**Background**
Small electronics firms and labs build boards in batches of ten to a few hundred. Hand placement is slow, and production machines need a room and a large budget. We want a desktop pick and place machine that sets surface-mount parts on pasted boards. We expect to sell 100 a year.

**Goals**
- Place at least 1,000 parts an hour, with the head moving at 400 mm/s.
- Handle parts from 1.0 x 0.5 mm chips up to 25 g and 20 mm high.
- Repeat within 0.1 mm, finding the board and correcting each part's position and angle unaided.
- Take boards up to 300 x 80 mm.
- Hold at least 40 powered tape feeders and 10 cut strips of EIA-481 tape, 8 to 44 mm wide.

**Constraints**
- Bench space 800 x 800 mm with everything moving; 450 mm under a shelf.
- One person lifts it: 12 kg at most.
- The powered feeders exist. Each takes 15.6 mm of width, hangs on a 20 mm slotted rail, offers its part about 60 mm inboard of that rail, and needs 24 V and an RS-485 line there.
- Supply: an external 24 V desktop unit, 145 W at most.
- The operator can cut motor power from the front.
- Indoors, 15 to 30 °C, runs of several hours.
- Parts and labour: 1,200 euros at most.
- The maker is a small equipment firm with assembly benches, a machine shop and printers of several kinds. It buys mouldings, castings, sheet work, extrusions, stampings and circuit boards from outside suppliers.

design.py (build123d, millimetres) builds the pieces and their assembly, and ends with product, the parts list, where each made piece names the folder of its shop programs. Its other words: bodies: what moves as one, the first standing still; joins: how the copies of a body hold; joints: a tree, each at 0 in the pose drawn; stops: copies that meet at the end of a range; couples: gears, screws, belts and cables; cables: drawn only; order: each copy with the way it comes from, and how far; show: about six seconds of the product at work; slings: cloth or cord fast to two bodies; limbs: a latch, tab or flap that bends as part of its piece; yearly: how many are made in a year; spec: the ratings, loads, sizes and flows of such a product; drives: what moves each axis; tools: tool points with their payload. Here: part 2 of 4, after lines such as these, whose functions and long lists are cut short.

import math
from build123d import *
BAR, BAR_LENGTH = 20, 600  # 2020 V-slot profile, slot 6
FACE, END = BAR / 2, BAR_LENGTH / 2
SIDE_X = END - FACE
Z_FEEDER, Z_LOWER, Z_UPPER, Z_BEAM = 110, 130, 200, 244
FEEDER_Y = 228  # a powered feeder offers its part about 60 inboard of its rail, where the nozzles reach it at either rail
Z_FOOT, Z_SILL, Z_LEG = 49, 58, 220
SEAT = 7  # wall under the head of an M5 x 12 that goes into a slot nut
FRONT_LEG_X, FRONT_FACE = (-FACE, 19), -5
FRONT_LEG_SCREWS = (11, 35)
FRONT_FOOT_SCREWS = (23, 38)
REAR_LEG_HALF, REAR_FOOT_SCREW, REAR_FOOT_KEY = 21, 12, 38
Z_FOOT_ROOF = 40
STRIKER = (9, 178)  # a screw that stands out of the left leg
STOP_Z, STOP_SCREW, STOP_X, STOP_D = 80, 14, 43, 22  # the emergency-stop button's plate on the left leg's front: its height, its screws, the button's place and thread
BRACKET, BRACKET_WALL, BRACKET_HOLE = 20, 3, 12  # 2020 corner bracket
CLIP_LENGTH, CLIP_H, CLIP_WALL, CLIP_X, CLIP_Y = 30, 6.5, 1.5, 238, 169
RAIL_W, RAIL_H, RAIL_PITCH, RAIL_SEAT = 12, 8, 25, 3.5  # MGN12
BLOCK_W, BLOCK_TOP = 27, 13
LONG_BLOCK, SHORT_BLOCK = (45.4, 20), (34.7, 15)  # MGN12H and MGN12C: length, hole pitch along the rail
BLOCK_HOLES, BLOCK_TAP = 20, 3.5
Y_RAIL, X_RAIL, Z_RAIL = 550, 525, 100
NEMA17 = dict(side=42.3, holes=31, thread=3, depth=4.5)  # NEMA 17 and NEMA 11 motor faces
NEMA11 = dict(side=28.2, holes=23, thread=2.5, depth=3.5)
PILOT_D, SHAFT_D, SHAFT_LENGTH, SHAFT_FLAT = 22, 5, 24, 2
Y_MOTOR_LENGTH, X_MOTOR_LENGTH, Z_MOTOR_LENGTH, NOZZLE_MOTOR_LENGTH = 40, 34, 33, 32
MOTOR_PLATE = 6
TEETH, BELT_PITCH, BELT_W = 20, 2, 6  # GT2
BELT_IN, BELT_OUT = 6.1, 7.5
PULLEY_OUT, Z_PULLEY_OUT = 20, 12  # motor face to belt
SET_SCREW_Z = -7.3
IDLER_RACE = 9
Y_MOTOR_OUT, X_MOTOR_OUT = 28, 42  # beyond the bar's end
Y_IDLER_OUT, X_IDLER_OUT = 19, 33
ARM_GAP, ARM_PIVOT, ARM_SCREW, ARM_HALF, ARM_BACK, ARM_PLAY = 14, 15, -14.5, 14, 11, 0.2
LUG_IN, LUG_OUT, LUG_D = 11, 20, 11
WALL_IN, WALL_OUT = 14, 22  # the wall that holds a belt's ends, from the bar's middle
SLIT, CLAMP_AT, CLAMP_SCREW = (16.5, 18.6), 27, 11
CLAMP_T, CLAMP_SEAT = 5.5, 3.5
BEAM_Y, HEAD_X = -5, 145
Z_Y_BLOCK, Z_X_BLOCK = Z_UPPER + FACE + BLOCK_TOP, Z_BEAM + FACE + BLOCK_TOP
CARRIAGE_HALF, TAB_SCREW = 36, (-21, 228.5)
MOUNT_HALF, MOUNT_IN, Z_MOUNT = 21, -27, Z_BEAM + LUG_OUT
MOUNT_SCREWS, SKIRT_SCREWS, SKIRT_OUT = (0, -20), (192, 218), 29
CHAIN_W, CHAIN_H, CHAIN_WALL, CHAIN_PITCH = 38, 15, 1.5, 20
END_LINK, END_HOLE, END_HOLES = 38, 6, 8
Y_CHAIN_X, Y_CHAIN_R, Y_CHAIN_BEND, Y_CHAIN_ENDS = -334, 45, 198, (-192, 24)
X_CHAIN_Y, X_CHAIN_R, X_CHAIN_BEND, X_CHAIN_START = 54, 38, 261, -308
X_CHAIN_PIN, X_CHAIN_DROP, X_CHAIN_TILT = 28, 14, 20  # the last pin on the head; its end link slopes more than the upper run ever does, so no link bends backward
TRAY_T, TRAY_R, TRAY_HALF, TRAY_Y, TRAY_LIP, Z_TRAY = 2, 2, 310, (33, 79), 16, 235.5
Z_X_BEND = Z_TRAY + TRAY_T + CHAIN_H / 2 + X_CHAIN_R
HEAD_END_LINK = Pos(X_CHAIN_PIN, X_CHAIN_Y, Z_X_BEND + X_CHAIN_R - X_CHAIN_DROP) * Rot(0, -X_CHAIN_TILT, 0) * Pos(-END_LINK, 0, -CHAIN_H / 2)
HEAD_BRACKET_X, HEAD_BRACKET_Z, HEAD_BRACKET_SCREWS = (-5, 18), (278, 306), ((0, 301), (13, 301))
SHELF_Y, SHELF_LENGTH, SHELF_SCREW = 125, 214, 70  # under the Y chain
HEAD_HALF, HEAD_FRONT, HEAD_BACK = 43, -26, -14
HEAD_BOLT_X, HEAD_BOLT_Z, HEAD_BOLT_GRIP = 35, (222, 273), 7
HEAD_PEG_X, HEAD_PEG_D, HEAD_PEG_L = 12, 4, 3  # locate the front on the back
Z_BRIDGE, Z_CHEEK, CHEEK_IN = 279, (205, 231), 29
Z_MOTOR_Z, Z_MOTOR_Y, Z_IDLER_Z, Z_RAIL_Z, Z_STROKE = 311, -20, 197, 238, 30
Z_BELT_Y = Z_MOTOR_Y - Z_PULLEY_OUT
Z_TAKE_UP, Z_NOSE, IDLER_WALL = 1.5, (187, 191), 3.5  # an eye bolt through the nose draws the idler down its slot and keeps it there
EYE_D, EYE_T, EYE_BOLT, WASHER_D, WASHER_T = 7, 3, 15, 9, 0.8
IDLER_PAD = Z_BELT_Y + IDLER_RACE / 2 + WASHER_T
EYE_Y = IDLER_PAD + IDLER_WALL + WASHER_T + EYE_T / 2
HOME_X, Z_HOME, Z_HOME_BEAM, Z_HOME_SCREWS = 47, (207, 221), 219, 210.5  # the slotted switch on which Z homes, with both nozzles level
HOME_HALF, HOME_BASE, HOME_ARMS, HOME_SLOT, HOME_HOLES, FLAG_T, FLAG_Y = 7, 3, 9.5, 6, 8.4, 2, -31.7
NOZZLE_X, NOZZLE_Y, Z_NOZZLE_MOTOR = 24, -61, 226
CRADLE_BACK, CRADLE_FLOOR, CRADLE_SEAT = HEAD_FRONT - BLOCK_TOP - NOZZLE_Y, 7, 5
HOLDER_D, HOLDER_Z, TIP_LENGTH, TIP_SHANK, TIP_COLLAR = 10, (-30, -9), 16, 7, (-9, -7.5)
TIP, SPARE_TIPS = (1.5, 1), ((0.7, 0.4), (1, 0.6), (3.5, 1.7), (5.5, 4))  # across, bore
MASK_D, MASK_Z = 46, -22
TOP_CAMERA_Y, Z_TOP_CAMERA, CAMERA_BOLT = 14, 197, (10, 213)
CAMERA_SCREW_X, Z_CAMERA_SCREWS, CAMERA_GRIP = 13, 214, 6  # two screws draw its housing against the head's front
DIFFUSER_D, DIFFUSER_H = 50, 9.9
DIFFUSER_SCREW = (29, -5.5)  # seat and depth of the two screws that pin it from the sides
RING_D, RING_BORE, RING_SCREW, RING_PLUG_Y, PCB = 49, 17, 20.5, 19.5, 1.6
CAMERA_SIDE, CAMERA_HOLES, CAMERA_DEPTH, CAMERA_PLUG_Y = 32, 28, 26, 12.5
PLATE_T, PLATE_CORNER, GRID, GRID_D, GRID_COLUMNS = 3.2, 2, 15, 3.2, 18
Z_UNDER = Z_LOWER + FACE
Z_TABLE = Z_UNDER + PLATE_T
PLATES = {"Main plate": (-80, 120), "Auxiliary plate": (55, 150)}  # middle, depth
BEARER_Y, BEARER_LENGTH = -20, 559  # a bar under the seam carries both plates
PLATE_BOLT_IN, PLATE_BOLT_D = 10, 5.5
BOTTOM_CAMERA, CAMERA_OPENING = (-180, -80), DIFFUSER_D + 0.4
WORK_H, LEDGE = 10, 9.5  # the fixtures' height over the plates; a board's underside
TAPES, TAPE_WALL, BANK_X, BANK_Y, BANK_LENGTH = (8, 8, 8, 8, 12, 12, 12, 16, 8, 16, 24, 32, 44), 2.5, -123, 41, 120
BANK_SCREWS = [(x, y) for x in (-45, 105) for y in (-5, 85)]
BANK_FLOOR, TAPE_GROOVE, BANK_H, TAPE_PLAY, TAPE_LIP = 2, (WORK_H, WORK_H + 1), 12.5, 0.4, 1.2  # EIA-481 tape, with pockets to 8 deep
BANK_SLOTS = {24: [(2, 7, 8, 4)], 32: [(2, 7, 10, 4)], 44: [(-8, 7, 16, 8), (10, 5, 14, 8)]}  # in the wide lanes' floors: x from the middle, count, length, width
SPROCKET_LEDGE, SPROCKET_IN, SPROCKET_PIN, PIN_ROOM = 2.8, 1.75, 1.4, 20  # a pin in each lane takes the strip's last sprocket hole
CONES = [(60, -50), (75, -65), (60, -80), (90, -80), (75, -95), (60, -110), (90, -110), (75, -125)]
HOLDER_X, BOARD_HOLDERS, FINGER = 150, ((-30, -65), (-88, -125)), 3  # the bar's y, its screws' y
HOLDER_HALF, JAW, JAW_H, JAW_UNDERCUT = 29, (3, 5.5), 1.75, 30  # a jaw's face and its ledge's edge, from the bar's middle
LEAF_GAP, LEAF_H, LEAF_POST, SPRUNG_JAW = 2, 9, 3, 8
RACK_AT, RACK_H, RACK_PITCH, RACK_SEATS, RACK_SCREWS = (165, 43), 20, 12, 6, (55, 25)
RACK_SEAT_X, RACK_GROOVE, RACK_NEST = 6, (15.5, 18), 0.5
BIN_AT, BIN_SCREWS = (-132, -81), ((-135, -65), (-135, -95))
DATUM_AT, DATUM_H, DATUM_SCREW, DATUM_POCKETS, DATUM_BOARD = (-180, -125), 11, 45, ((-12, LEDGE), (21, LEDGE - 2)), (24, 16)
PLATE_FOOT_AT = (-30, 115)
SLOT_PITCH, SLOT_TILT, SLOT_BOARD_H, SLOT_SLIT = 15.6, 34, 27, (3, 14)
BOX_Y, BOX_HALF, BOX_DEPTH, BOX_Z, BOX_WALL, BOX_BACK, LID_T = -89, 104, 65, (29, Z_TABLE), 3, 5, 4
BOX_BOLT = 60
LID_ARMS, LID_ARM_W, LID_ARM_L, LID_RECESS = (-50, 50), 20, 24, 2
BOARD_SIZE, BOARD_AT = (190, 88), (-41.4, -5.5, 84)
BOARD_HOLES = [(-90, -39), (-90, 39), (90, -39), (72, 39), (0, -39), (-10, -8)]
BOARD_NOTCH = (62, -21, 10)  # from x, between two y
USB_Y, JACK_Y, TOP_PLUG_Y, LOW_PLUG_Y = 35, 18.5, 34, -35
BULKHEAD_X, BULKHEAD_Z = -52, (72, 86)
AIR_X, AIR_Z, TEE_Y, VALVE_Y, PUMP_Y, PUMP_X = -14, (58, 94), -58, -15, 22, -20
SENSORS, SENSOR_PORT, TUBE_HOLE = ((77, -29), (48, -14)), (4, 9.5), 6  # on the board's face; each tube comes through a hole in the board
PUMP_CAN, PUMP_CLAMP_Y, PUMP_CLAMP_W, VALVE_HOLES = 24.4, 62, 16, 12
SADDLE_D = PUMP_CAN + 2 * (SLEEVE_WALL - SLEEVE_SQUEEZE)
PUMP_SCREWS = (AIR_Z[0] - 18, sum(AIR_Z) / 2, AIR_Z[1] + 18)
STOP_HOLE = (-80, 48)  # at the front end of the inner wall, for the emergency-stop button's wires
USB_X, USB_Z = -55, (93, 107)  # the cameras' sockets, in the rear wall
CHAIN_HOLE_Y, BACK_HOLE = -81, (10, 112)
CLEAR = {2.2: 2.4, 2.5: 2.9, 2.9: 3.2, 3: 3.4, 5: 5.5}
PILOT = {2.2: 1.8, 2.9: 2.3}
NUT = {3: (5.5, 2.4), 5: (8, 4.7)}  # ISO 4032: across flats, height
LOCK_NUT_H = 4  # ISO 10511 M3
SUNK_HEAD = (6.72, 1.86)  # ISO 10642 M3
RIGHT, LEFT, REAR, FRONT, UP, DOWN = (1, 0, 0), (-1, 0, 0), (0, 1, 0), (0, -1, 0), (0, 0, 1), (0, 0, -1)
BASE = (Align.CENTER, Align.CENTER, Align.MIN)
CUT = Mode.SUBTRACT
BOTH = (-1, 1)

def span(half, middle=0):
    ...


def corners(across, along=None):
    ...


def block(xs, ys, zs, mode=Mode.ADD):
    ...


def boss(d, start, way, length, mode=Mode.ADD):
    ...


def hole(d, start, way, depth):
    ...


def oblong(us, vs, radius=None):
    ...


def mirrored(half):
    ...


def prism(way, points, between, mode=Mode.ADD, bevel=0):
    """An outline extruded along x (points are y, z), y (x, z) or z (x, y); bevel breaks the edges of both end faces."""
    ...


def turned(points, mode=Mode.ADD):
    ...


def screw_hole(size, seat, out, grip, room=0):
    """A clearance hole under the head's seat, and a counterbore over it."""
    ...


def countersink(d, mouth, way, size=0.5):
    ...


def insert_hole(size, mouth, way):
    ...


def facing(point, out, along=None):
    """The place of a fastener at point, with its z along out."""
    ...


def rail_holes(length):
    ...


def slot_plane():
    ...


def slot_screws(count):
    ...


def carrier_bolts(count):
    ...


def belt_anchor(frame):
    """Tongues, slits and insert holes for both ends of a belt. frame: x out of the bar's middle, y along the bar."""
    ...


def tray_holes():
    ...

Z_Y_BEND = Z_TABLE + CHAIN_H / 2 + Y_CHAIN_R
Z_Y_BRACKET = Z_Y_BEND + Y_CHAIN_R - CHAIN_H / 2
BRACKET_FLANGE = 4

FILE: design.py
def make_y_chain_shelf():
    """Carries the Y chain behind the box; its origin lies on the floor under the lower bar's outer face."""
    half = SHELF_LENGTH / 2
    with BuildPart() as shelf:
        prism(REAR, [(0, Z_LOWER - FACE), (0, Z_TABLE), (-54, Z_TABLE), (-54, Z_TABLE - 3), (-SEAT, Z_TABLE - 3, 2), (-SEAT, Z_LOWER - FACE)], span(half))
        for y in (4 - half, 0, half - 4):
            prism(REAR, [(-1, Z_LOWER - FACE), (-1, Z_TABLE - 1), (-50, Z_TABLE - 1), (-50, Z_TABLE - 3), (-SEAT, Z_LOWER - FACE)], span(1.5, y))
        for y in span(SHELF_SCREW):
            screw_hole(5, (-SEAT, y, Z_LOWER), LEFT, SEAT)
    return shelf.part


# ================================================================ head
def z_motor_holes():
    reach = NEMA17["holes"] / math.sqrt(2)  # the motor stands on a corner
    return [(reach, Z_MOTOR_Z), (0, Z_MOTOR_Z + reach), (-reach, Z_MOTOR_Z), (0, Z_MOTOR_Z - reach)]


def z_rail_screws():
    holes = rail_holes(Z_RAIL)
    return [(side * NOZZLE_X, Z_RAIL_Z + z) for side in BOTH for z in (holes[0], holes[-1])]


def make_head_front():
    stop, peg = Z_RAIL_Z + SHORT_BLOCK[0] / 2 + Z_STROKE, HEAD_PEG_D + 0.3
    with BuildPart() as plate:
        prism(REAR, mirrored([(8, Z_NOSE[0]), (13, 195), (HEAD_HALF, 195, 2), (HEAD_HALF, 298, 4), (5, 341, 4)]), (HEAD_FRONT, HEAD_BACK), bevel=1)
        reach = (NEMA17["side"] + 0.6) / math.sqrt(2)
        prism(REAR, [(reach, Z_MOTOR_Z), (0, Z_MOTOR_Z + reach), (-reach, Z_MOTOR_Z), (0, Z_MOTOR_Z - reach)], (Z_MOTOR_Y, HEAD_BACK), CUT)
        hole(PILOT_D + 0.4, (0, HEAD_FRONT, Z_MOTOR_Z), REAR, 12)
        countersink(PILOT_D + 0.4, (0, Z_MOTOR_Y, Z_MOTOR_Z), FRONT)
        for x, z in z_motor_holes():
            screw_hole(3, (x, Z_MOTOR_Y - 4, z), FRONT, 4, 4)
        for x, z in z_rail_screws():
            insert_hole(3, (x, HEAD_FRONT, z), REAR)
        prism(REAR, oblong(span(WASHER_D / 2), span(WASHER_D / 2 + Z_TAKE_UP, Z_IDLER_Z), 3), (IDLER_PAD, HEAD_FRONT))
        prism(REAR, oblong(span(CLEAR[3] / 2), span(CLEAR[3] / 2 + Z_TAKE_UP, Z_IDLER_Z), 1.6), (IDLER_PAD, HEAD_BACK), CUT)
        prism(REAR, oblong(span(WASHER_D / 2 + 0.2), (Z_NOSE[1], Z_NOSE[1] + EYE_BOLT + EYE_D / 2 + 0.5), 1.5), (IDLER_PAD + IDLER_WALL, HEAD_BACK), CUT)
        screw_hole(3, (0, EYE_Y, Z_NOSE[0]), DOWN, Z_NOSE[1] - Z_NOSE[0])
        block((HOME_X - HOME_HALF, HOME_X + HOME_HALF + 0.5), (HEAD_FRONT, HEAD_BACK), Z_HOME)
        for side in BOTH:
            block((side * 31, side * 37), (HEAD_FRONT - 10, HEAD_FRONT + 1), (stop, stop + 6))  # the end stop of each slide
            datum = side * (NOZZLE_X - RAIL_W / 2)  # each rail is set against a rib
            block((datum, datum - side * 1.5), (HEAD_FRONT - 2, HEAD_FRONT), (197, Z_RAIL_Z + Z_RAIL / 2))
            hole(PILOT[2.9], (HOME_X + side * HOME_HOLES / 2, HEAD_FRONT, Z_HOME_SCREWS), REAR, 8)
            screw_hole(3, (side * CAMERA_SCREW_X, HEAD_BACK - CAMERA_GRIP, Z_CAMERA_SCREWS), FRONT, CAMERA_GRIP, HEAD_BACK - HEAD_FRONT - CAMERA_GRIP)
            hole(peg, (side * HEAD_PEG_X, HEAD_BACK, HEAD_BOLT_Z[1]), FRONT, HEAD_PEG_L + 0.5)
            countersink(peg, (side * HEAD_PEG_X, HEAD_BACK, HEAD_BOLT_Z[1]), FRONT)
            for z in HEAD_BOLT_Z:
                hole(5.8, (side * HEAD_BOLT_X, HEAD_BACK, z), FRONT, HEAD_BOLT_GRIP)  # ISO 273 coarse
                hole(9.5, (side * HEAD_BOLT_X, HEAD_BACK - HEAD_BOLT_GRIP, z), FRONT, 6)
        prism(REAR, oblong(span(peg / 2 + 1, HEAD_PEG_X), span(peg / 2, HEAD_BOLT_Z[1]), 1.5), (HEAD_BACK - HEAD_PEG_L - 0.5, HEAD_BACK), CUT)  # the right peg's hole is a slot
    return plate.part


def make_head_back():
    """A C round the beam: the bridge on the X block, the wall that holds the belt, and two cheeks for the camera."""
    with BuildPart() as body:
        prism(RIGHT, [(HEAD_BACK, Z_CHEEK[0]), (8, Z_CHEEK[0] + 1), (WALL_OUT, Z_CHEEK[0] + 1, 6), (WALL_OUT, Z_BRIDGE), (HEAD_BACK, Z_BRIDGE), (HEAD_BACK, Z_X_BLOCK), (WALL_IN, Z_X_BLOCK),
                      (WALL_IN, Z_CHEEK[1]), (HEAD_BACK, Z_CHEEK[1])], span(HEAD_HALF), bevel=0.8)
        block((-CHEEK_IN, CHEEK_IN + 0.5), (HEAD_BACK, WALL_OUT), Z_CHEEK, CUT)
        for side in BOTH:
            block(span(5, side * CLAMP_AT), (WALL_IN, WALL_OUT), span(CLAMP_SCREW + 5, Z_BEAM))  # round the belt clamps' inserts
            block(span(0.9, side * (HEAD_HALF - 3.5)), span(2, 6), (Z_X_BLOCK, Z_BRIDGE), CUT)  # takes the tie of a nozzle motor's lead
        prism(REAR, mirrored([(32, Z_BRIDGE - 1), (32, Z_BRIDGE), (27, 285), (27, 320, 4), (16, 345, 4)]), (WALL_IN, WALL_OUT))
        for x, y in corners(LONG_BLOCK[1], BLOCK_HOLES):
            screw_hole(3, (x, y, Z_X_BLOCK + 7), UP, 7, 5)
        belt_anchor(Pos(0, 0, Z_BEAM) * Rot(0, 0, 90))
        for side in BOTH:
            boss(HEAD_PEG_D, (side * HEAD_PEG_X, HEAD_BACK, HEAD_BOLT_Z[1]), FRONT, HEAD_PEG_L)
            for z in HEAD_BOLT_Z:
                insert_hole(5, (side * HEAD_BOLT_X, HEAD_BACK, z), REAR)
        screw_hole(5, (-CHEEK_IN - SEAT, *CAMERA_BOLT), LEFT, SEAT, SEAT)
        for x, z in HEAD_BRACKET_SCREWS:
            insert_hole(3, (x, WALL_OUT, z), FRONT)
    return body.part


def make_x_chain_bracket():
    """A sloping seat for the X chain's moving end link."""
    tail, rise = HEAD_END_LINK.position, math.tan(math.radians(X_CHAIN_TILT))
    seat = [(x, tail.Z + (x - tail.X) * rise) for x in HEAD_BRACKET_X]
    with BuildPart() as bracket:
        block(HEAD_BRACKET_X, (WALL_OUT, WALL_OUT + BRACKET_FLANGE), HEAD_BRACKET_Z)
        prism(REAR, seat + [(x, z - 8.5) for x, z in reversed(seat)], (WALL_OUT, X_CHAIN_Y + CHAIN_W / 2))
        for x, z in HEAD_BRACKET_SCREWS:
            screw_hole(3, (x, WALL_OUT + BRACKET_FLANGE, z), REAR, BRACKET_FLANGE)
        with Locations(HEAD_END_LINK):
            for y in span(END_HOLES):
                insert_hole(3, (END_HOLE, y, 0), DOWN)
    return bracket.part


def make_cradle():
    """Its origin is the middle of the nozzle motor's face. The lug behind it grips one strand of the Z belt."""
    seat, top, inner = NEMA11["side"] / 2 + 0.4, NOZZLE_MOTOR_LENGTH, 0.6 - NOZZLE_X
    with BuildPart() as cradle:
        prism(RIGHT, [(-17, -CRADLE_FLOOR, 2), (CRADLE_BACK, -CRADLE_FLOOR), (CRADLE_BACK, top), (seat, top), (seat, 18, 2), (-1, 18, 3), (-13, 2, 3), (-17, 0.5)], span(17), bevel=0.8)
        block(span(seat), (-17, seat), (0, top), CUT)
        block((inner, -16), (seat, CRADLE_BACK), (12, top))
        block((inner, -BLOCK_W / 2 - 0.5), (CRADLE_BACK, HEAD_FRONT - NOZZLE_Y - 2), (12, 28))
        teeth = [(BELT_IN + u, z + v) for z in range(12, 28, BELT_PITCH) for u, v in ((0, 0.2), (0.6, 0.8), (0.6, 1.2), (0, 1.8))]
        prism(REAR, [(x - NOZZLE_X, z) for x, z in [(BELT_IN, 12), *teeth, (BELT_IN, 28), (BELT_OUT, 28), (BELT_OUT, 12)]], (Z_BELT_Y - NOZZLE_Y - BELT_W / 2, HEAD_FRONT - NOZZLE_Y), CUT)
        mouth = HEAD_FRONT - NOZZLE_Y - 2  # the slit's lead-in
        prism(UP, [(x - NOZZLE_X, y) for x, y in ((BELT_IN - 0.6, mouth), (BELT_IN + 0.6, mouth - 1.2), (BELT_OUT, mouth - 1.2), (BELT_OUT + 0.6, mouth))], (12, 28), CUT)
        hole(PILOT_D + 0.4, (0, 0, 0), DOWN, 2.4)
        countersink(PILOT_D + 0.4, (0, 0, 0), DOWN)
        hole(12, (0, 0, 0), DOWN, CRADLE_FLOOR)
        for x, y in corners(NEMA11["holes"]):
            screw_hole(2.5, (x, y, -CRADLE_SEAT), DOWN, CRADLE_SEAT, CRADLE_FLOOR)
        for x, z in corners(BLOCK_HOLES, SHORT_BLOCK[1]):
            screw_hole(3, (x, CRADLE_BACK - CRADLE_SEAT, Z_RAIL_Z - Z_NOZZLE_MOTOR + z), FRONT, CRADLE_SEAT, 3.5)
    return cradle.part


def make_right_cradle():
    """Its flag, painted black, shades the home switch all the way from level to the lower stop, so the controller knows which way to home"""
    edge, flag = Z_HOME_BEAM - Z_NOZZLE_MOTOR, span(FLAG_T / 2, HOME_X - NOZZLE_X)
    with BuildPart() as cradle:
        add(make_cradle())
        prism(UP, [(16, CRADLE_BACK - 5), (flag[1], CRADLE_BACK - 5, 2), (flag[1], FLAG_Y - NOZZLE_Y), (flag[0], FLAG_Y - NOZZLE_Y), (flag[0], CRADLE_BACK), (16, CRADLE_BACK)], (edge, edge + Z_STROKE + 3))
    return cradle.part


def make_left_cradle():
    with BuildPart() as cradle:
        add(make_cradle())
        mirror(about=Plane.YZ, mode=Mode.REPLACE)
    return cradle.part


def make_nozzle_mask():
    """A dark ground behind the part, for the bottom camera."""
    with BuildPart() as mask:
        turned([(HOLDER_D / 2 + 0.1, 0), (MASK_D / 2 - 0.5, 0), (MASK_D / 2, 0.5), (MASK_D / 2, 4), (MASK_D / 2 - 2, 4), (MASK_D / 2 - 2, 2), (8, 2), (8, 9), (HOLDER_D / 2 + 0.1, 9)])
        with PolarLocations(14.5, 12):
            Box(14, 1.5, 4, align=BASE)
    return mask.part


def camera_well(frame, mouth):
    """Seats for diffuser, light ring and camera. frame: the middle of the diffuser's face, z along the view, y toward the leads; the well begins mouth behind that face."""
    floor = -CAMERA_DEPTH - 3
    with Locations(frame):
        hole(DIFFUSER_D, (0, 0, 0), DOWN, DIFFUSER_H + PCB)
        countersink(DIFFUSER_D, (0, 0, -mouth), DOWN)
        block(span(17), span(17), (floor, 0), CUT)
        for x, y in corners(CAMERA_HOLES):
            block(span(3, x), span(3, y), (floor, -CAMERA_DEPTH))
            hole(PILOT[2.2], (x, y, -CAMERA_DEPTH), DOWN, 6)
        for side in BOTH:
            hole(PILOT[2.2], (side * RING_SCREW, 0, -DIFFUSER_H - PCB), DOWN, 6)
            hole(PILOT[2.2], (0, 0, DIFFUSER_SCREW[1]), (side, 0, 0), DIFFUSER_SCREW[0])
        block(span(6), (CAMERA_PLUG_Y - 3, RING_PLUG_Y + 3.5), (-55, -DIFFUSER_H), CUT)  # the leads' way


def make_camera_housing():
    """The top camera's; its origin is the middle of the diffuser's face, and it looks down."""
    top, half = Z_CHEEK[1] - Z_TOP_CAMERA, TOP_CAMERA_Y - HEAD_BACK
    with BuildPart() as housing:
        prism(UP, oblong(span(CHEEK_IN), span(half), 8), (2, top))
        camera_well(Rot(0, 180, 0), 2)
        for side in BOTH:
            insert_hole(3, (side * CAMERA_SCREW_X, -half, Z_CAMERA_SCREWS - Z_TOP_CAMERA), REAR)
            block((side * (CLAMP_AT - 7.5), side * CHEEK_IN), (WALL_IN - TOP_CAMERA_Y - 0.5, WALL_OUT + CLAMP_T - TOP_CAMERA_Y + 0.5), (top - 3.5, top), CUT)  # clears the belt clamp
        insert_hole(5, (-CHEEK_IN, CAMERA_BOLT[0] - TOP_CAMERA_Y, CAMERA_BOLT[1] - Z_TOP_CAMERA), RIGHT)
    return housing.part


def make_diffuser():
    rim, foot = DIFFUSER_D / 2 - 0.25, 0.15 - DIFFUSER_H
    with BuildPart() as diffuser:
        turned([(8, 0), (rim - 0.4, 0), (rim, -0.4), (rim, foot + 0.5), (rim - 0.5, foot), (rim - 1.7, foot), (rim - 1.7, -1.2), (8, -1.2)])
        hole(CLEAR[2.2] + 0.2, (-rim, 0, DIFFUSER_SCREW[1]), RIGHT, DIFFUSER_D)
    return diffuser.part


def make_light_ring():
    with BuildPart() as ring:
        with BuildSketch():
            Circle(RING_D / 2)
            Circle(RING_BORE / 2, mode=CUT)
            with GridLocations(2 * RING_SCREW, 1, 2, 1):
                Circle(CLEAR[2.2] / 2, mode=CUT)
        extrude(amount=PCB)
    return ring.part


# ================================================================ table
def grid_rows(depth):
    """The rows of a plate's staggered holes: y, and the x of each hole."""
    count = depth // GRID - 1
    return [((k - (count - 1) / 2) * GRID, [n * GRID for n in range(-GRID_COLUMNS, GRID_COLUMNS + 1) if (n + k) % 2]) for k in range(count)]


def camera_opening():
    return BOTTOM_CAMERA[0], BOTTOM_CAMERA[1] - PLATES["Main plate"][0]


def grid_holes(name):
    holes = [(x, y) for y, xs in grid_rows(PLATES[name][1]) for x in xs]
    return [p for p in holes if name != "Main plate" or math.dist(p, camera_opening()) > CAMERA_OPENING / 2 + GRID_D]


def plate_bolts(name):
    return corners(2 * SIDE_X, PLATES[name][1] - 2 * PLATE_BOLT_IN)


def plate_bolt_holes(name):
    return plate_bolts(name) + (corners(2 * SIDE_X, BAR) if name == "Auxiliary plate" else [])


def make_plate(name):
    with BuildPart() as plate:
        with BuildSketch():
            RectangleRounded(BAR_LENGTH, PLATES[name][1], PLATE_CORNER)
            with Locations(*grid_holes(name)):
                Circle(GRID_D / 2, mode=CUT)
            with Locations(*plate_bolt_holes(name)):
                Circle(PLATE_BOLT_D / 2, mode=CUT)
            if name == "Main plate":
                with Locations(camera_opening()):
                    Circle(CAMERA_OPENING / 2, mode=CUT)
        extrude(amount=PLATE_T)
    return plate.part


def make_main_plate():
    return make_plate("Main plate")


def make_auxiliary_plate():
    return make_plate("Auxiliary plate")


def make_camera_foot():
    """Holds the bottom camera and props the main plate."""
    with BuildPart() as foot:
        for z, wide, deep in ((98, 20, 60), (Z_UNDER - 6, 72, 72)):
            with BuildSketch(Plane.XY.offset(z)):
                RectangleRounded(wide, deep, 4)
        loft()
        prism(UP, oblong(span(36), span(36), 4), (Z_UNDER - 6, Z_UNDER))
        prism(RIGHT, [(-14, 0), (14, 0), (32, 104), (-32, 104)], span(11))
        prism(RIGHT, [(-7, 10, 3), (7, 10, 3), (21, 92, 3), (-21, 92, 3)], span(11), CUT)
        camera_well(Pos(0, 0, Z_TABLE), PLATE_T)
        for side in BOTH:
            block((side * DIFFUSER_SCREW[0], side * 36), span(2.6), span(2.5, Z_TABLE + DIFFUSER_SCREW[1]), CUT)
        for x, y in corners(4 * GRID):
            hole(PILOT[2.9], (x, y, Z_UNDER), DOWN, 7.5)
    return foot.part


def make_plate_foot():
    """Props the auxiliary plate"""
    with BuildPart() as foot:
        prism(REAR, mirrored([(10, 0, 2), (22, Z_UNDER - 12), (22, Z_UNDER)]), span(8), bevel=0.8)
        prism(REAR, mirrored([(4, 12, 3), (14, Z_UNDER - 16, 3)]), span(8), CUT)
        for x in span(GRID):
            hole(PILOT[2.9], (x, 0, Z_UNDER), DOWN, 7.5)
    return foot.part


def bank_walls():
    return [BANK_X + sum(TAPES[:k]) + k * TAPE_WALL for k in range(len(TAPES) + 1)]


def tape_lanes():
    """Each lane's tape, the roots of its two grooves, and the edges of its two ledges; the sprocket holes lie to the right."""
    root = (TAPE_WALL - TAPE_PLAY) / 2
    return [(tape, (a + root, b - root), (a + root + (1.2 if tape == 8 else 1.5), b - root - SPROCKET_LEDGE)) for tape, a, b in zip(TAPES, bank_walls(), bank_walls()[1:])]


def make_strip_feeders():
    """One lane for each tape; a strip slides in under the walls' lips, and its end is lifted onto the pin."""
    walls, end, (ledge, roof) = bank_walls(), BANK_LENGTH / 2, TAPE_GROOVE
    with BuildPart() as bank:
        block((walls[0] - TAPE_WALL, walls[-1] + TAPE_WALL), span(end), (0, BANK_H))
        for tape, roots, edges in tape_lanes():
            left, right = ([(edge, BANK_FLOOR), (edge, ledge), (root, ledge), (root, roof), (root + lip, roof + 1), (root + lip, BANK_H)] for root, edge, lip in zip(roots, edges, (TAPE_LIP, -TAPE_LIP)))
            prism(REAR, right + left[::-1], span(end), CUT)
            block(roots, (end - PIN_ROOM, end), (ledge, BANK_H), CUT)
            boss(SPROCKET_PIN, (roots[1] - TAPE_PLAY / 2 - SPROCKET_IN, end - 4, ledge), UP, 2)
        with BuildSketch():
            for tape, _, edges in tape_lanes():
                with Locations((sum(edges) / 2, -end)):
                    Ellipse(tape / 2 - 2.2, 2.5)
                for x, count, length, width in BANK_SLOTS.get(tape, ()):
                    with Locations((sum(edges) / 2 + x, 0)):
                        with GridLocations(1, GRID, 1, count):
                            SlotOverall(length, width)
        extrude(amount=BANK_FLOOR, mode=CUT)
        for x, y in BANK_SCREWS:
            screw_hole(3, (x, y - BANK_Y, BANK_FLOOR), UP, BANK_FLOOR)
            countersink(CLEAR[3], (x, y - BANK_Y, BANK_FLOOR), DOWN, (SUNK_HEAD[0] - CLEAR[3]) / 2)
    return bank.part


def make_board_support():
    """Set by hand into any hole of the grid."""
    with BuildPart() as cone:
        turned([(0, -2.75), (1.1, -2.75), (1.45, -2.25), (1.45, 0), (8.5, 0), (8.5, 1.5), (4.5, LEDGE), (0, LEDGE)])
    return cone.part


def make_board_holder():
    """Set by two slotted fingers. A board lies between the fixed jaw on one holder's front and the two sprung jaws behind the next, which are set 0.8 tight (5 N);
    the undercuts draw it down onto the ledges."""
    (face, edge), back = JAW, LEAF_GAP / 2
    lip = face + JAW_H * math.tan(math.radians(JAW_UNDERCUT))
    jaw = [(back, 0), (edge, 0), (edge, LEDGE), (face, LEDGE), (lip, LEDGE + JAW_H), (lip, LEDGE + JAW_H + 0.5), (face + 0.3, LEDGE + JAW_H + 1.5), (back, LEDGE + JAW_H + 1.5)]
    with BuildPart() as holder:
        prism(RIGHT, [(-y, z) for y, z in jaw], span(HOLDER_HALF))
        with BuildSketch():
            with Locations(*[(x, -27) for x in span(GRID)]):
                RectangleRounded(10, 48, 2.5)
            with Locations(*[(x, -28) for x in span(GRID)]):
                SlotOverall(39, CLEAR[3], rotation=90, mode=CUT)
        extrude(amount=FINGER)
        for x in (-22, 0, 22):
            block(span(2, x), (-edge, 0), (WORK_H - 3, 2 * WORK_H), CUT)
        block(span(LEAF_POST), span(back), (0, WORK_H - 3))
        block(span(HOLDER_HALF), (back, face), (0, LEAF_H))
        for side in BOTH:
            prism(RIGHT, jaw, (side * HOLDER_HALF, side * (HOLDER_HALF - SPRUNG_JAW)))
    return holder.part


def rack_seats():
    return [(k - (RACK_SEATS - 1) / 2) * RACK_PITCH for k in range(RACK_SEATS)]


def make_nozzle_rack():
    """A nozzle slides its tip's collar in under the lips and lifts off it. It stands where both nozzles reach."""
    with BuildPart() as rack:
        prism(UP, oblong((-10, 11), span(40), 2), (0, RACK_H), bevel=0.6)
        for y in rack_seats():
            for d, (low, high) in ((7, (1.5, RACK_H)), (10.4, RACK_GROOVE)):
                hole(d, (RACK_SEAT_X, y, high), DOWN, high - low)
                block((RACK_SEAT_X, 11), span(d / 2, y), (low, high), CUT)
            hole(10, (RACK_SEAT_X, y, RACK_GROOVE[0]), DOWN, RACK_NEST)  # the collar settles here
        for y in RACK_SCREWS:
            hole(PILOT[2.9], (0, y - RACK_AT[1], 0), UP, 7.5)
    return rack.part


def make_reject_bin():
    with BuildPart() as tray:
        prism(UP, oblong(span(15), span(25), 3), (0, WORK_H), bevel=0.4)
        prism(UP, oblong(span(13.4), span(23.4), 2), (8, WORK_H), CUT)
        for x, y in BIN_SCREWS:
            hole(PILOT[2.9], (x - BIN_AT[0], y - BIN_AT[1], 0), UP, 7)
    return tray.part


def make_datum_holder():
    """Holds two fiducials for the top camera's calibration: one level with the boards' face, one lower."""
    with BuildPart() as holder:
        prism(UP, oblong(span(DATUM_SCREW + 7), span(11), 4), (0, DATUM_H), bevel=0.8)
        for x, z in DATUM_POCKETS:
            block(span(DATUM_BOARD[0] / 2 + 0.3, x), (-11, DATUM_BOARD[1] / 2 + 0.3), (z, DATUM_H), CUT)
        block((-38, -31), (-11, 2), (DATUM_H - 3, DATUM_H), CUT)
        for x in span(DATUM_SCREW):
            screw_hole(3, (x, 0, DATUM_H - 2), UP, DATUM_H, 2)
    return holder.part


def make_datum_board():
    with BuildPart() as board:
        block(span(DATUM_BOARD[0] / 2), span(DATUM_BOARD[1] / 2), (0, PCB))
    return board.part


# ================================================================ control box
BOARD_PLANE = Plane(BOARD_AT, x_dir=FRONT, z_dir=LEFT)
TUBE_HOLES = [(BOARD_AT[1] - TEE_Y, z - BOARD_AT[2]) for z in AIR_Z]


def box_outline(inset=0):
    (low, high), half = BOX_Z, BOX_HALF - inset
    return [(-half, low + inset, 3), (half, low + inset, 3), (half, high - inset, 8 - inset), (-half, high - inset, 8 - inset)]

def make_control_box():
    """Its origin lies on the floor under the lower bar's outer face."""
    low, high = BOX_Z[0] + BOX_WALL, BOX_Z[1] - BOX_WALL
    front, rear = (-BOX_HALF, BOX_WALL - BOX_HALF), (BOX_HALF - BOX_WALL, BOX_HALF)
    chain_x, chain_y = Y_CHAIN_X + END, Y_CHAIN_ENDS[0] + END_HOLE - BOX_Y
    with BuildPart() as box:
        prism(RIGHT, box_outline(), (-BOX_DEPTH, 0), bevel=0.6)
        prism(RIGHT, box_outline(BOX_WALL), (-BOX_DEPTH, -BOX_BACK), CUT)
        for x, y in BOARD_HOLES:
            top = BOARD_PLANE.from_local_coords((x, y, 0))
            boss(8, top, RIGHT, -top.X - 1)
            hole(PILOT[2.9], top, RIGHT, 9)
        block((PUMP_X, -1), span(PUMP_CLAMP_W / 2, PUMP_CLAMP_Y), (PUMP_SCREWS[0] - 4, PUMP_SCREWS[-1] + 4))
        for z in PUMP_SCREWS:
            hole(PILOT[2.9], (PUMP_X, PUMP_CLAMP_Y, z), RIGHT, 9)
        for z in AIR_Z:
            hole(SADDLE_D, (PUMP_X, PUMP_CLAMP_Y - PUMP_CLAMP_W / 2, z), REAR, PUMP_CLAMP_W)
            block((AIR_X - 2.5, -1), span(5, TEE_Y), span(4, z))  # a clip for the tee
            hole(5, (AIR_X, TEE_Y - 5, z), REAR, 10)
            hole(5.2, (AIR_X, TEE_Y, z), LEFT, 3)
            prism(REAR, [(AIR_X + u, z + v) for v, u in mirrored([(2.8, -2.5), (2.1, -1.5), (2.1, 2.5), (2.8, 3.5), (2.8, 9)])], span(5, TEE_Y), CUT)
            for y in span(VALVE_HOLES / 2, VALVE_Y):
                screw_hole(3, (0, y, z), RIGHT, BOX_BACK)
        for y in span(BOX_BOLT):
            screw_hole(5, (-BOX_BACK, y, Z_LOWER), LEFT, BOX_BACK)
        block((chain_x - 12, -1), (1 - BOX_HALF, chain_y + 5), (high - 4, high + 1))
        for x in span(END_HOLES, chain_x):
            insert_hole(3, (x, chain_y, BOX_Z[1]), DOWN)
        prism(UP, oblong(span(17, chain_x), span(8, CHAIN_HOLE_Y), 3), (high, BOX_Z[1]), CUT)
        prism(RIGHT, oblong(span(20, BACK_HOLE[0]), span(6, BACK_HOLE[1]), 3), (-BOX_BACK, 0), CUT)
        parts = BOARD_AT[0] - PCB
        block((parts - 12.5, parts + 0.5), front, span(7, BOARD_AT[2] + USB_Y), CUT)
        hole(11, (parts - 6.5, front[0], BOARD_AT[2] + JACK_Y), REAR, BOX_WALL)
        block((-BOX_DEPTH, 5 - BOX_DEPTH), front, span(2, 112), CUT)  # to lever the lid off
        for z in BULKHEAD_Z:
            hole(10.3, (BULKHEAD_X, front[0], z), REAR, BOX_WALL)
        for z in (42, 111):  # the pumps breathe through these
            hole(4, (AIR_X, front[0], z), REAR, BOX_WALL)
        for y in range(-60, 61, 12):
            block((-58, -14), span(1.5, y), (BOX_Z[0], low), CUT)
        hole(6, (0, *STOP_HOLE), LEFT, BOX_BACK)
        for z in USB_Z:
            block(span(5.5, USB_X), rear, span(5, z), CUT)
        for y in LID_ARMS:
            for z in (low, high):
                block((LID_ARM_L - BOX_DEPTH - 3.7, LID_ARM_L - BOX_DEPTH + 0.5), span(LID_ARM_W / 2 + 0.5, y), span(1, z), CUT)
    return box.part


def make_box_lid():
    with BuildPart() as lid:
        prism(RIGHT, box_outline(), (-LID_T, 0))
        chamfer(lid.faces().sort_by(Axis.X)[0].edges(), 2)
        prism(RIGHT, box_outline(7), (-LID_RECESS, 0), CUT)  # room for the leads' bends
        for wall, way in ((BOX_Z[0] + BOX_WALL, 1), (BOX_Z[1] - BOX_WALL, -1)):
            arm = [(0, 0.2), (LID_ARM_L - 3.6, 0), (LID_ARM_L - 3, -0.7), (LID_ARM_L - 2.2, -0.7), (LID_ARM_L, 0.6), (LID_ARM_L, 1.7), (2, 1.7), (0, 3.2)]
            for y in LID_ARMS:
                prism(REAR, [(x, wall + way * z) for x, z in arm], span(LID_ARM_W / 2, y))
        for side in BOTH:
            block((0, 2), (side * (BOX_HALF - BOX_WALL - 0.4), side * (BOX_HALF - BOX_WALL - 2.4)), (40, 60))
    return lid.part


def make_pump_clamp():
    """Screwed home on the saddle, it squeezes both pumps' sleeves"""
    middle, deep = PUMP_SCREWS[1], SADDLE_D / 2 + 3.6
    with BuildPart() as clamp:
        prism(REAR, oblong((-deep, 0), (PUMP_SCREWS[0] - middle - 4, PUMP_SCREWS[-1] - middle + 4)), span(PUMP_CLAMP_W / 2))
        for z in AIR_Z:
            hole(SADDLE_D, (0, -PUMP_CLAMP_W / 2, z - middle), REAR, PUMP_CLAMP_W)
        for z in PUMP_SCREWS:
            hole(CLEAR[2.9], (0, 0, z - middle), LEFT, 8)
            hole(6.2, (-8, 0, z - middle), LEFT, deep)
    return clamp.part


def main_board_outline():
    (x, y), (notch, low, high) = (v / 2 for v in BOARD_SIZE), BOARD_NOTCH
    return [(-x, -y, 2), (x, -y, 2), (x, low), (notch, low, 2), (notch, high, 2), (x, high), (x, y), (-x, y, 2)]


def make_main_board():
    with BuildPart() as board:
        prism(UP, main_board_outline(), (0, PCB))
        with Locations(*BOARD_HOLES):
            Hole(CLEAR[2.9] / 2)
        with Locations(*TUBE_HOLES):
            Hole(TUBE_HOLE / 2)
        hole(1.6, (BOARD_SIZE[0] / 2 - 3, JACK_Y, 0), UP, PCB)  # for the peg of the supply's jack
    return board.part


# ================================================================ where each copy stands
PLACES = {}  # piece: its places
JOBS = {}  # (unit, job): (copy, place) of what is fitted in that step
BODIES = {"frame": []}
JOINS = []  # the inserts are knurled and melted in
MOVES_WITH = {"beam": "gantry", "head": "head", "left slide": "left slide", "right slide": "right slide"}
SIDES = {-1: "left", 1: "right"}


def put(unit, job, piece, *places, body=None, join=None):
    """Enters copies of a piece, and gives the name of the last one."""
    for place in places:
        PLACES.setdefault(piece, []).append(place)
        copy = f"{piece}-{len(PLACES[piece])}"
        JOBS.setdefault((unit, job), []).append((copy, place))
        BODIES.setdefault(body or MOVES_WITH.get(unit, "frame"), []).append(copy)
        if join:
            JOINS.append([copy, *join])
    return copy


def put_tee_bolts(unit, job, screw, grip, points, out, along, frame=Pos(), nuts=None, body=None):
    """Screws through a wall of that grip into slot nuts; points lie on the bar's face."""
    places = [frame * facing(point, out, along) for point in points]
    put(unit, job, screw, *[place * Pos(0, 0, grip) for place in places], body=body)
    put(*(nuts or (unit, job + " nuts")), "Slot nut M3" if "M3" in screw else "Slot nut M5", *places, body=body)


def put_insert_bolts(unit, job, screw, grip, places, owner, inserts, body=None, owner_body=None):
    """Screws through a wall of that grip into heat-set inserts; places lie on the owner's face."""
    put(unit, job, screw, *[place * Pos(0, 0, grip) for place in places], body=body)
    put(*inserts, "Insert M3" if "M3" in screw else "Insert M5", *places, body=owner_body or body, join=(owner, "press"))


def put_guide(unit, rail, carriage, length, place, travel, body):
    """A rail on its bar, screwed at every second hole, and its block."""
    put(unit, "guide", rail, place)
    holes = rail_holes(length)[::2]
    for job, covered in (("rail screws", False), ("covered rail screws", True)):
        points = [(x, 0, 0) for x in holes if (abs(x - travel) < LONG_BLOCK[0] / 2 + 3) == covered]
        put_tee_bolts(unit, job, "Cap screw M3x8", RAIL_SEAT, points, UP, RIGHT, place, (unit, "rail nuts"))
    return put(unit, "guide", carriage, place * Pos(travel, 0, 0), body=body)


def put_drive(unit, axis, place, rotor, pulley):
    """A stepper with its pulley, whose set screws bear on the shaft's flat and beside it, with thread lock."""
    case = put(unit, "motor", axis + " motor", place)
    shaft = put(unit, "motor", axis + " motor shaft", place, body=rotor)
    put(unit, "set screws", "Set screw M3x4", *[place * pulley * facing(Vector(way) * (4 + r) + (0, 0, SET_SCREW_Z), way) for way, r in ((RIGHT, SHAFT_FLAT), (REAR, SHAFT_D / 2))], body=rotor)
    return dict(case=case, shaft=shaft, pulley=put(unit, "pulley", "Pulley", place * pulley, body=rotor))


def put_tensioner(unit, place, wheel, owner):
    put(unit, "arm", "Tension arm", place)
    put(unit, "arm nuts", "Lock nut M3", place * facing((0, 0, LOCK_NUT_H + 1 - ARM_HALF), DOWN), place * facing((ARM_SCREW, ARM_BACK - LOCK_NUT_H, 0), REAR))
    put(unit, "idler", "Idler race", place)
    put(unit, "arm screws", "Cap screw M3x25", place * Pos(0, 0, ARM_HALF - 3))
    put(unit, "arm screws", "Cap screw M3x30", place * facing((ARM_SCREW, ARM_GAP - 30, 0), FRONT))
    pivot = (place * Pos(ARM_PIVOT, 0, 0)).position
    put(unit, "pivot bolt", "Cap screw M5x40", facing(pivot + (0, 0, LUG_OUT), UP))
    put(unit, "pivot insert", "Insert M5", facing(pivot - (0, 0, LUG_OUT), DOWN), join=(owner, "press"))
    return put(unit, "idler", "Idler", place, body=wheel)


def put_belt_ends(unit, frame, owner, inserts, body):
    for turn in (0, 180):
        end = put(unit, "belt ends", "Belt end", frame * Rot(turn, 0, 0), body=body)
        clamp = frame * Rot(turn, 0, 0) * facing((WALL_OUT, CLAMP_AT, 0), RIGHT, UP)
        put(unit, "belt clamps", "Belt clamp", clamp, body=body)
        put_insert_bolts(unit, "clamp screws", "Button screw M3x8", CLAMP_SEAT, [clamp * Pos(x, 0, 0) for x in span(CLAMP_SCREW)], owner, inserts, body)
    return end


def put_clips(unit, places, nuts):
    for place in places:
        put(unit, "clips", "Cable clip", place)
        put_tee_bolts(unit, "clip screws", "Button screw M3x6", CLIP_WALL, [(0, 0, 0)], DOWN, RIGHT, place, (unit, nuts))


def put_bracket(unit, place, side):
    """A corner bracket between a cross bar and the lower bar of that side."""
    put(unit, "brackets", "Corner bracket", place)
    put_tee_bolts("frame", unit + " screws", "Button screw M5x8", BRACKET_WALL, [(0, BRACKET_HOLE, 0)], DOWN, REAR, place, (SIDES[side] + " side", "lower nuts"))
    put_tee_bolts(unit, "bracket screws", "Button screw M5x8", BRACKET_WALL, [(0, 0, -FACE)], REAR, UP if unit == "bearer" else RIGHT, place, (unit, "nuts"))


def tip_name(size):
    return f"Nozzle tip {size[0]:g}"


def put_camera(unit, frame):
    put(unit, "camera", "Camera", frame * Pos(0, 0, -CAMERA_DEPTH))
    put(unit, "camera screws", "Tapping screw 2.2x6.5", *[frame * Pos(x, y, PCB - CAMERA_DEPTH) for x, y in corners(CAMERA_HOLES)])
    put(unit, "light", "Light ring", frame * Pos(0, 0, -DIFFUSER_H - PCB))
    put(unit, "light screws", "Tapping screw 2.2x6.5", *[frame * Pos(x, 0, -DIFFUSER_H) for x in span(RING_SCREW)])
    put(unit, "diffuser", "Diffuser", frame)
    put(unit, "diffuser screws", "Tapping screw 2.2x6.5", *[frame * facing((side * DIFFUSER_SCREW[0], 0, DIFFUSER_SCREW[1]), (side, 0, 0)) for side in BOTH])


# ---- the two side frames, each with its Y drive
DRIVES, CARRIAGES = {}, {}
for side, hand in SIDES.items():
    unit, x, out = hand + " side", side * SIDE_X, (side, 0, 0)
    front, rear, lengthwise = Pos(x, -END, 0), Pos(x, END, 0), Rot(0, 0, 90)
    put(unit, "upper bar", "Upper bar", Pos(x, 0, Z_UPPER) * lengthwise)
    put(unit, "lower bar", "Lower bar", Pos(x, 0, Z_LOWER) * lengthwise)
    y_block = put_guide(unit, "Y rail", "Y block", Y_RAIL, Pos(x, 0, Z_UPPER + FACE) * lengthwise, BEAM_Y, "gantry")
    leg = put(unit, "front leg", hand.title() + " front leg", front)
    for job, y in zip(("leg screws", "rear leg screw"), span(END - FACE)):
        put_tee_bolts(unit, job, "Button screw M5x12", SEAT, [(x, y, Z_UPPER + FACE)], UP, REAR, nuts=(unit, "rail nuts"))
    put_tee_bolts(unit, "leg screws", "Button screw M5x12", SEAT, [(side * FACE, y, Z_LOWER) for y in FRONT_LEG_SCREWS], out, REAR, front, (unit, "lower nuts"))
    foot = front * Pos(side * sum(FRONT_LEG_X) / 2, 0, 0)
    put(unit, "front foot", "Front foot", foot)
    put(unit, "front foot nuts", "Nut M5", *[foot * facing((0, y, Z_SILL - NUT[5][1]), UP) for y in FRONT_FOOT_SCREWS])
    put(unit, "front foot screws", "Button screw M5x20", *[foot * facing((0, y, Z_FOOT_ROOF), DOWN) for y in FRONT_FOOT_SCREWS])
    if side < 0:
        striker = front * facing((-FRONT_LEG_X[1], *STRIKER), LEFT)
        put(unit, "striker insert", "Insert M5", striker, join=(leg, "press"))
        put(unit, "striker", "Cap screw M5x16", striker * Pos(0, 0, 9))
        stop = front * facing((-sum(FRONT_LEG_X) / 2, FRONT_FACE, STOP_Z), FRONT, RIGHT)
        STOP_BUTTON = stop * Pos(STOP_X, 0, PLATE_T)
        put("frame", "stop plate", "Stop plate", stop)
        put("frame", "stop button", "Emergency stop button", STOP_BUTTON)
        put("frame", "stop nut", "Stop button nut", stop * Pos(STOP_X, 0, 0) * Rot(180, 0, 0))
        put_insert_bolts("frame", "stop screws", "Button screw M5x10", PLATE_T, [stop * Pos(0, v, 0) for v in span(STOP_SCREW)], leg, (unit, "stop inserts"))
    put(unit, "rear leg", "Rear leg", rear)
    put(unit, "rear foot", "Rear foot", rear)
    put(unit, "rear foot nut", "Nut M5", rear * facing((0, REAR_FOOT_SCREW, Z_SILL - NUT[5][1]), UP))
    put(unit, "rear foot screw", "Button screw M5x20", rear * facing((0, REAR_FOOT_SCREW, Z_FOOT_ROOF), DOWN))
    put(unit, "end screw", "Cap screw M5x16", rear * facing((0, MOTOR_PLATE, Z_LOWER), REAR))
    motor = rear * Pos(0, Y_MOTOR_OUT, Z_UPPER - PULLEY_OUT)
    drive = DRIVES[hand] = put_drive(unit, "Y", motor, hand + " Y rotor", Pos(0, 0, PULLEY_OUT))
    put(unit, "motor screws", "Cap screw M3x10", *[motor * Pos(u, v, MOTOR_PLATE) for u, v in corners(NEMA17["holes"])])
    drive["idler"] = put_tensioner(unit, front * Pos(0, -Y_IDLER_OUT, Z_UPPER) * Rot(0, 90 - 90 * side, 0), hand + " Y idler", leg)
    drive["belt"] = put(unit, "belt", "Y belt", rear * Pos(0, Y_MOTOR_OUT, Z_UPPER) * Rot(0, 0, -90))
    place = Pos(x, BEAM_Y, 0) * Rot(0, 0, 90 - 90 * side)
    carriage = CARRIAGES[side] = put(unit, "carriage", "Y carriage", place, body="gantry")
    put(unit, "carriage screws", "Cap screw M3x10", *[place * Pos(u, v, Z_Y_BLOCK + 7) for u, v in corners(BLOCK_HOLES, LONG_BLOCK[1])], body="gantry")
    drive["end"] = put_belt_ends(unit, place * Pos(0, 0, Z_UPPER), carriage, (unit, "carriage inserts"), "gantry")
    put_insert_bolts("beam", "skirt screws", "Cap screw M5x16" if side < 0 else "Button screw M5x12", SKIRT_OUT - WALL_OUT + BRACKET_FLANGE * (side < 0),
                     [place * facing((WALL_OUT, 0, z), RIGHT) for z in SKIRT_SCREWS], carriage, (unit, "carriage inserts"), "gantry")
    put_insert_bolts("beam", "tab screws", "Button screw M5x12", SEAT, [facing((x + side * TAB_SCREW[0], BEAM_Y + MOUNT_HALF, TAB_SCREW[1]), REAR)], carriage, (unit, "carriage inserts"), "gantry")
    put_tee_bolts("beam", "mount screws", "Button screw M5x12", SEAT, [(u, 0, Z_BEAM + FACE) for u in MOUNT_SCREWS], UP, RIGHT, place, ("beam", "rail nuts"))
    put_tee_bolts("frame", "rail end screws", "Button screw M5x12", SEAT, [(x, -FEEDER_Y - FACE, Z_FEEDER)], FRONT, RIGHT, nuts=("front rail", "nuts"))
    for rail, y, way in (("front rail", -FEEDER_Y, 1), ("rear rail", FEEDER_Y, -1), ("rear rail", FEEDER_Y, 1)):
        put_bracket(rail, Pos(x, y + way * FACE, Z_LOWER - FACE) * Rot(0, 0, 90 - 90 * way), side)
    put_bracket("bearer", Pos(x - side * FACE, BEARER_Y + FACE, Z_LOWER) * Rot(0, 90 * side, 0), side)
    put_clips(unit, [Pos(x, y, Z_LOWER - FACE) * lengthwise for y in (span(CLIP_Y) if side > 0 else [CLIP_Y])], "lower nuts")

# ---- feeder rails with their 25 slots each
SLOT_BOARDS = {}
for rail, turn in (("front rail", 0), ("rear rail", 180)):
    under = Rot(0, 0, turn) * Pos(0, -FEEDER_Y, Z_FEEDER - FACE)
    put(rail, "bar", "Feeder rail", under * Pos(0, 0, FACE))
    for count, size, x in ((12, "Short", -13 * SLOT_PITCH / 2), (13, "Long", 12 * SLOT_PITCH / 2)):
        carrier = under * Pos(x, 0, 0)
        board = SLOT_BOARDS[rail, count] = carrier * slot_plane().location
        put(rail, "carriers", size + " slot carrier", carrier)
        put_tee_bolts(rail, "carrier screws", "Button screw M5x10", 5, [(u, 0, 0) for u in carrier_bolts(count)], DOWN, RIGHT, carrier, (rail, "nuts"))
        put(rail, "boards", size + " slot board", board)
        put(rail, "board screws", "Tapping screw 2.9x9.5", *[board * Pos(u, v, PCB) for u, v in slot_screws(count)])
    if rail == "front rail":
        put_clips(rail, [under * Pos(x, 0, 0) for x in span(CLIP_X)], "nuts")

# ---- the table
put("bearer", "bar", "Table bearer", Pos(0, BEARER_Y, Z_LOWER))
for name, (y, depth) in PLATES.items():
    put("table", "plates", name, Pos(0, y, Z_UNDER))
    for u, v in plate_bolts(name):
        put_tee_bolts("table", "plate screws", "Button screw M5x8", PLATE_T, [(u, y + v, Z_UNDER)], UP, REAR, nuts=(SIDES[round(u / SIDE_X)] + " side", "lower nuts"))
on_table = lambda point, z=0: Pos(*point, Z_TABLE + z)
under_table = lambda point: facing((*point, Z_UNDER), DOWN)
put("table", "camera foot", "Camera foot", Pos(*BOTTOM_CAMERA, 0))
put_camera("table", on_table(BOTTOM_CAMERA))
put("table", "plate foot", "Plate foot", Pos(*PLATE_FOOT_AT, 0))
put("table", "foot screws", "Tapping screw 2.9x9.5", *[on_table(BOTTOM_CAMERA) * Pos(u, v, 0) for u, v in corners(4 * GRID)], *[on_table(PLATE_FOOT_AT) * Pos(u, 0, 0) for u in span(GRID)])
put("table", "fixtures", "Strip feeders", on_table((0, BANK_Y)))
put("table", "fixtures", "Board support", *map(on_table, CONES), join=("Main plate-1", "rests"))
put("table", "fixtures", "Board holder", *[on_table((HOLDER_X, y)) for y, _ in BOARD_HOLDERS])
rack = put("table", "fixtures", "Nozzle rack", on_table(RACK_AT))
for size, y in zip(SPARE_TIPS, rack_seats()[::-1]):  # the two front seats are for the tips in use
    put("table", "spare tips", tip_name(size), on_table(RACK_AT) * Pos(RACK_SEAT_X, y, RACK_GROOVE[0] - RACK_NEST - TIP_COLLAR[0]), join=(rack, "rests"))
put("table", "fixtures", "Reject bin", on_table(BIN_AT))
datum = put("table", "fixtures", "Datum holder", on_table(DATUM_AT))
put("table", "datum boards", "Datum board", *[on_table(DATUM_AT, z) * Pos(u, 0, 0) for u, z in DATUM_POCKETS], join=(datum, "glue"))
put("table", "fixture screws", "Tapping screw 2.9x9.5", *map(under_table, [(RACK_AT[0], y) for y in RACK_SCREWS] + list(BIN_SCREWS)))
for screw, nut, high, points in (("Sunk screw M3x10", "Nut M3", BANK_FLOOR, BANK_SCREWS),
                                 ("Button screw M3x16", "Knurled nut M3", FINGER, [(u, y) for _, y in BOARD_HOLDERS for u in span(GRID, HOLDER_X)]),
                                 ("Button screw M3x16", "Nut M3", DATUM_H - 2, [(u, DATUM_AT[1]) for u in span(DATUM_SCREW, DATUM_AT[0])])):
    put("table", "fixture screws", screw, *[on_table(point, high) for point in points])
    put("table", "fixture nuts", nut, *map(under_table, points))

# ---- the beam with the X drive; on beam and head, which shake, the machine screws go in with a thread lock that is safe for plastics
beam = Pos(0, BEAM_Y, 0)
put("beam", "bar", "X beam", beam * Pos(0, 0, Z_BEAM))
put_guide("beam", "X rail", "X block", X_RAIL, beam * Pos(0, 0, Z_BEAM + FACE), HEAD_X, "head")
mounts = {-1: put("beam", "motor mount", "X motor mount", beam * Pos(-SIDE_X, 0, 0)), 1: put("beam", "idler mount", "X idler mount", beam * Pos(SIDE_X, 0, 0))}
motor = beam * facing((-END - X_MOTOR_OUT, 0, Z_MOUNT), DOWN, REAR)
drive = DRIVES["X"] = put_drive("beam", "X", motor, "X rotor", Pos(0, 0, PULLEY_OUT))
put("beam", "motor screws", "Cap screw M3x10", *[motor * Pos(u, v, MOTOR_PLATE) for u, v in corners(NEMA17["holes"])])
drive["idler"] = put_tensioner("beam", beam * facing((END + X_IDLER_OUT, 0, Z_BEAM), DOWN, FRONT), "X idler", mounts[1])
drive["belt"] = put("beam", "belt", "X belt", beam * Pos(-END - X_MOTOR_OUT, 0, Z_BEAM))
put("beam", "tray", "Chain tray", beam * Pos(0, 0, Z_TRAY))
for side, job, screw, grip in ((-1, "X chain screws", "Button screw M3x8", TRAY_T + CHAIN_WALL), (1, "tray screws", "Button screw M3x6", TRAY_T)):
    put_insert_bolts("beam", job, screw, grip, [beam * Pos(u, v, Z_TRAY) for u, v in tray_holes() if u * side > 0], mounts[side], ("beam", SIDES[side] + " mount inserts"))
bracket = put("beam", "chain bracket", "Y chain bracket", beam * Pos(-SIDE_X, 0, 0))
put_insert_bolts("beam", "Y chain screws", "Button screw M3x6", CHAIN_WALL, [Pos(u, Y_CHAIN_ENDS[1] + END_HOLE, Z_Y_BRACKET) for u in span(END_HOLES, Y_CHAIN_X)], bracket, ("beam", "bracket inserts"))
X_CHAIN_PLACE = beam * Pos(X_CHAIN_BEND, X_CHAIN_Y, Z_X_BEND)
Y_CHAIN_PLACE = Pos(Y_CHAIN_X, Y_CHAIN_BEND, Z_Y_BEND) * Rot(0, 0, 90)
X_CHAIN = (X_CHAIN_R, X_CHAIN_BEND - X_CHAIN_START, X_CHAIN_BEND - HEAD_X - X_CHAIN_PIN + END_LINK, X_CHAIN_DROP)
Y_CHAIN = (Y_CHAIN_R, Y_CHAIN_BEND - Y_CHAIN_ENDS[0], Y_CHAIN_BEND - Y_CHAIN_ENDS[1], 0)
put("beam", "chain", "X drag chain", X_CHAIN_PLACE)
put("beam", "Y chain", "Y drag chain", Y_CHAIN_PLACE)

# ---- the head
HEAD = Pos(HEAD_X, BEAM_Y, 0)
back, plate = put("head", "back", "Head back", HEAD), put("head", "front", "Head front", HEAD)
put("head", "block screws", "Cap screw M3x10", *[HEAD * Pos(u, v, Z_X_BLOCK + 7) for u, v in corners(LONG_BLOCK[1], BLOCK_HOLES)])
drive["end"] = put_belt_ends("head", HEAD * Pos(0, 0, Z_BEAM) * Rot(0, 0, 90), back, ("head", "back inserts"), "head")
put_insert_bolts("head", "front screws", "Cap screw M5x12", HEAD_BOLT_GRIP, [HEAD * facing((u, HEAD_BACK, z), FRONT) for u in span(HEAD_BOLT_X) for z in HEAD_BOLT_Z], back, ("head", "back inserts"))
bracket = put("head", "chain bracket", "X chain bracket", HEAD)
put_insert_bolts("head", "bracket screws", "Button screw M3x8", BRACKET_FLANGE, [HEAD * facing((u, WALL_OUT, z), REAR) for u, z in HEAD_BRACKET_SCREWS], back, ("head", "back inserts"))
put_insert_bolts("head", "chain screws", "Button screw M3x6", CHAIN_WALL, [HEAD * HEAD_END_LINK * Pos(END_HOLE, v, 0) for v in span(END_HOLES)], bracket, ("head", "bracket inserts"))
TOP_CAMERA = HEAD * Pos(0, TOP_CAMERA_Y, Z_TOP_CAMERA)
housing = put("head", "housing", "Camera housing", TOP_CAMERA)
put_camera("head", TOP_CAMERA * Rot(0, 180, 0))
put_insert_bolts("head", "housing screws", "Button screw M5x12", SEAT, [HEAD * facing((-CHEEK_IN, *CAMERA_BOLT), LEFT)], housing, ("head", "housing inserts"))
put_insert_bolts("head", "housing front screws", "Cap screw M3x10", CAMERA_GRIP, [HEAD * facing((u, HEAD_BACK, Z_CAMERA_SCREWS), FRONT) for u in span(CAMERA_SCREW_X)], housing, ("head", "housing inserts"))
HOME_SWITCH = HEAD * Pos(HOME_X, HEAD_FRONT, 0)
put("head", "home switch", "Z home switch", HOME_SWITCH)
put("head", "home screws", "Tapping screw 2.9x9.5", *[HOME_SWITCH * facing((u, -HOME_BASE, Z_HOME_SCREWS), FRONT) for u in span(HOME_HOLES / 2)])
Z_MOTOR = HEAD * facing((0, Z_MOTOR_Y, Z_MOTOR_Z), FRONT, (1, 0, -1))
drive = DRIVES["Z"] = put_drive("head", "Z", Z_MOTOR, "Z rotor", Pos(0, 0, Z_PULLEY_OUT) * Rot(180, 0, 0))
put("head", "motor screws", "Cap screw M3x8", *[Z_MOTOR * Pos(u, v, 4) for u, v in corners(NEMA17["holes"])])
idler = HEAD * facing((0, Z_BELT_Y, Z_IDLER_Z), FRONT)
put("head", "idler", "Idler race", idler)
drive["idler"] = put("head", "idler", "Idler", idler, body="Z idler")
put("head", "idler screw", "Button screw M3x20", idler * Pos(0, 0, IDLER_RACE / 2))
put("head", "idler washers", "Large washer M3", *[HEAD * facing((0, y, Z_IDLER_Z), way) for y, way in ((IDLER_PAD, FRONT), (IDLER_PAD + IDLER_WALL, REAR))])
put("head", "eye bolt", "Eye bolt M3x15", HEAD * Pos(0, EYE_Y, Z_IDLER_Z))
put("head", "idler nuts", "Nut M3", HEAD * facing((0, EYE_Y + EYE_T / 2, Z_IDLER_Z), REAR, UP))
put("head", "idler nuts", "Lock nut M3", HEAD * facing((0, EYE_Y, Z_NOSE[0]), DOWN))
drive["belt"] = put("head", "belt", "Z belt", HEAD * facing((0, Z_BELT_Y, Z_MOTOR_Z), FRONT, DOWN))
put_insert_bolts("head", "rail screws", "Cap screw M3x8", RAIL_SEAT, [HEAD * facing((u, HEAD_FRONT, z), FRONT) for u, z in z_rail_screws()], plate, ("head", "front inserts"))

NOZZLES = {}
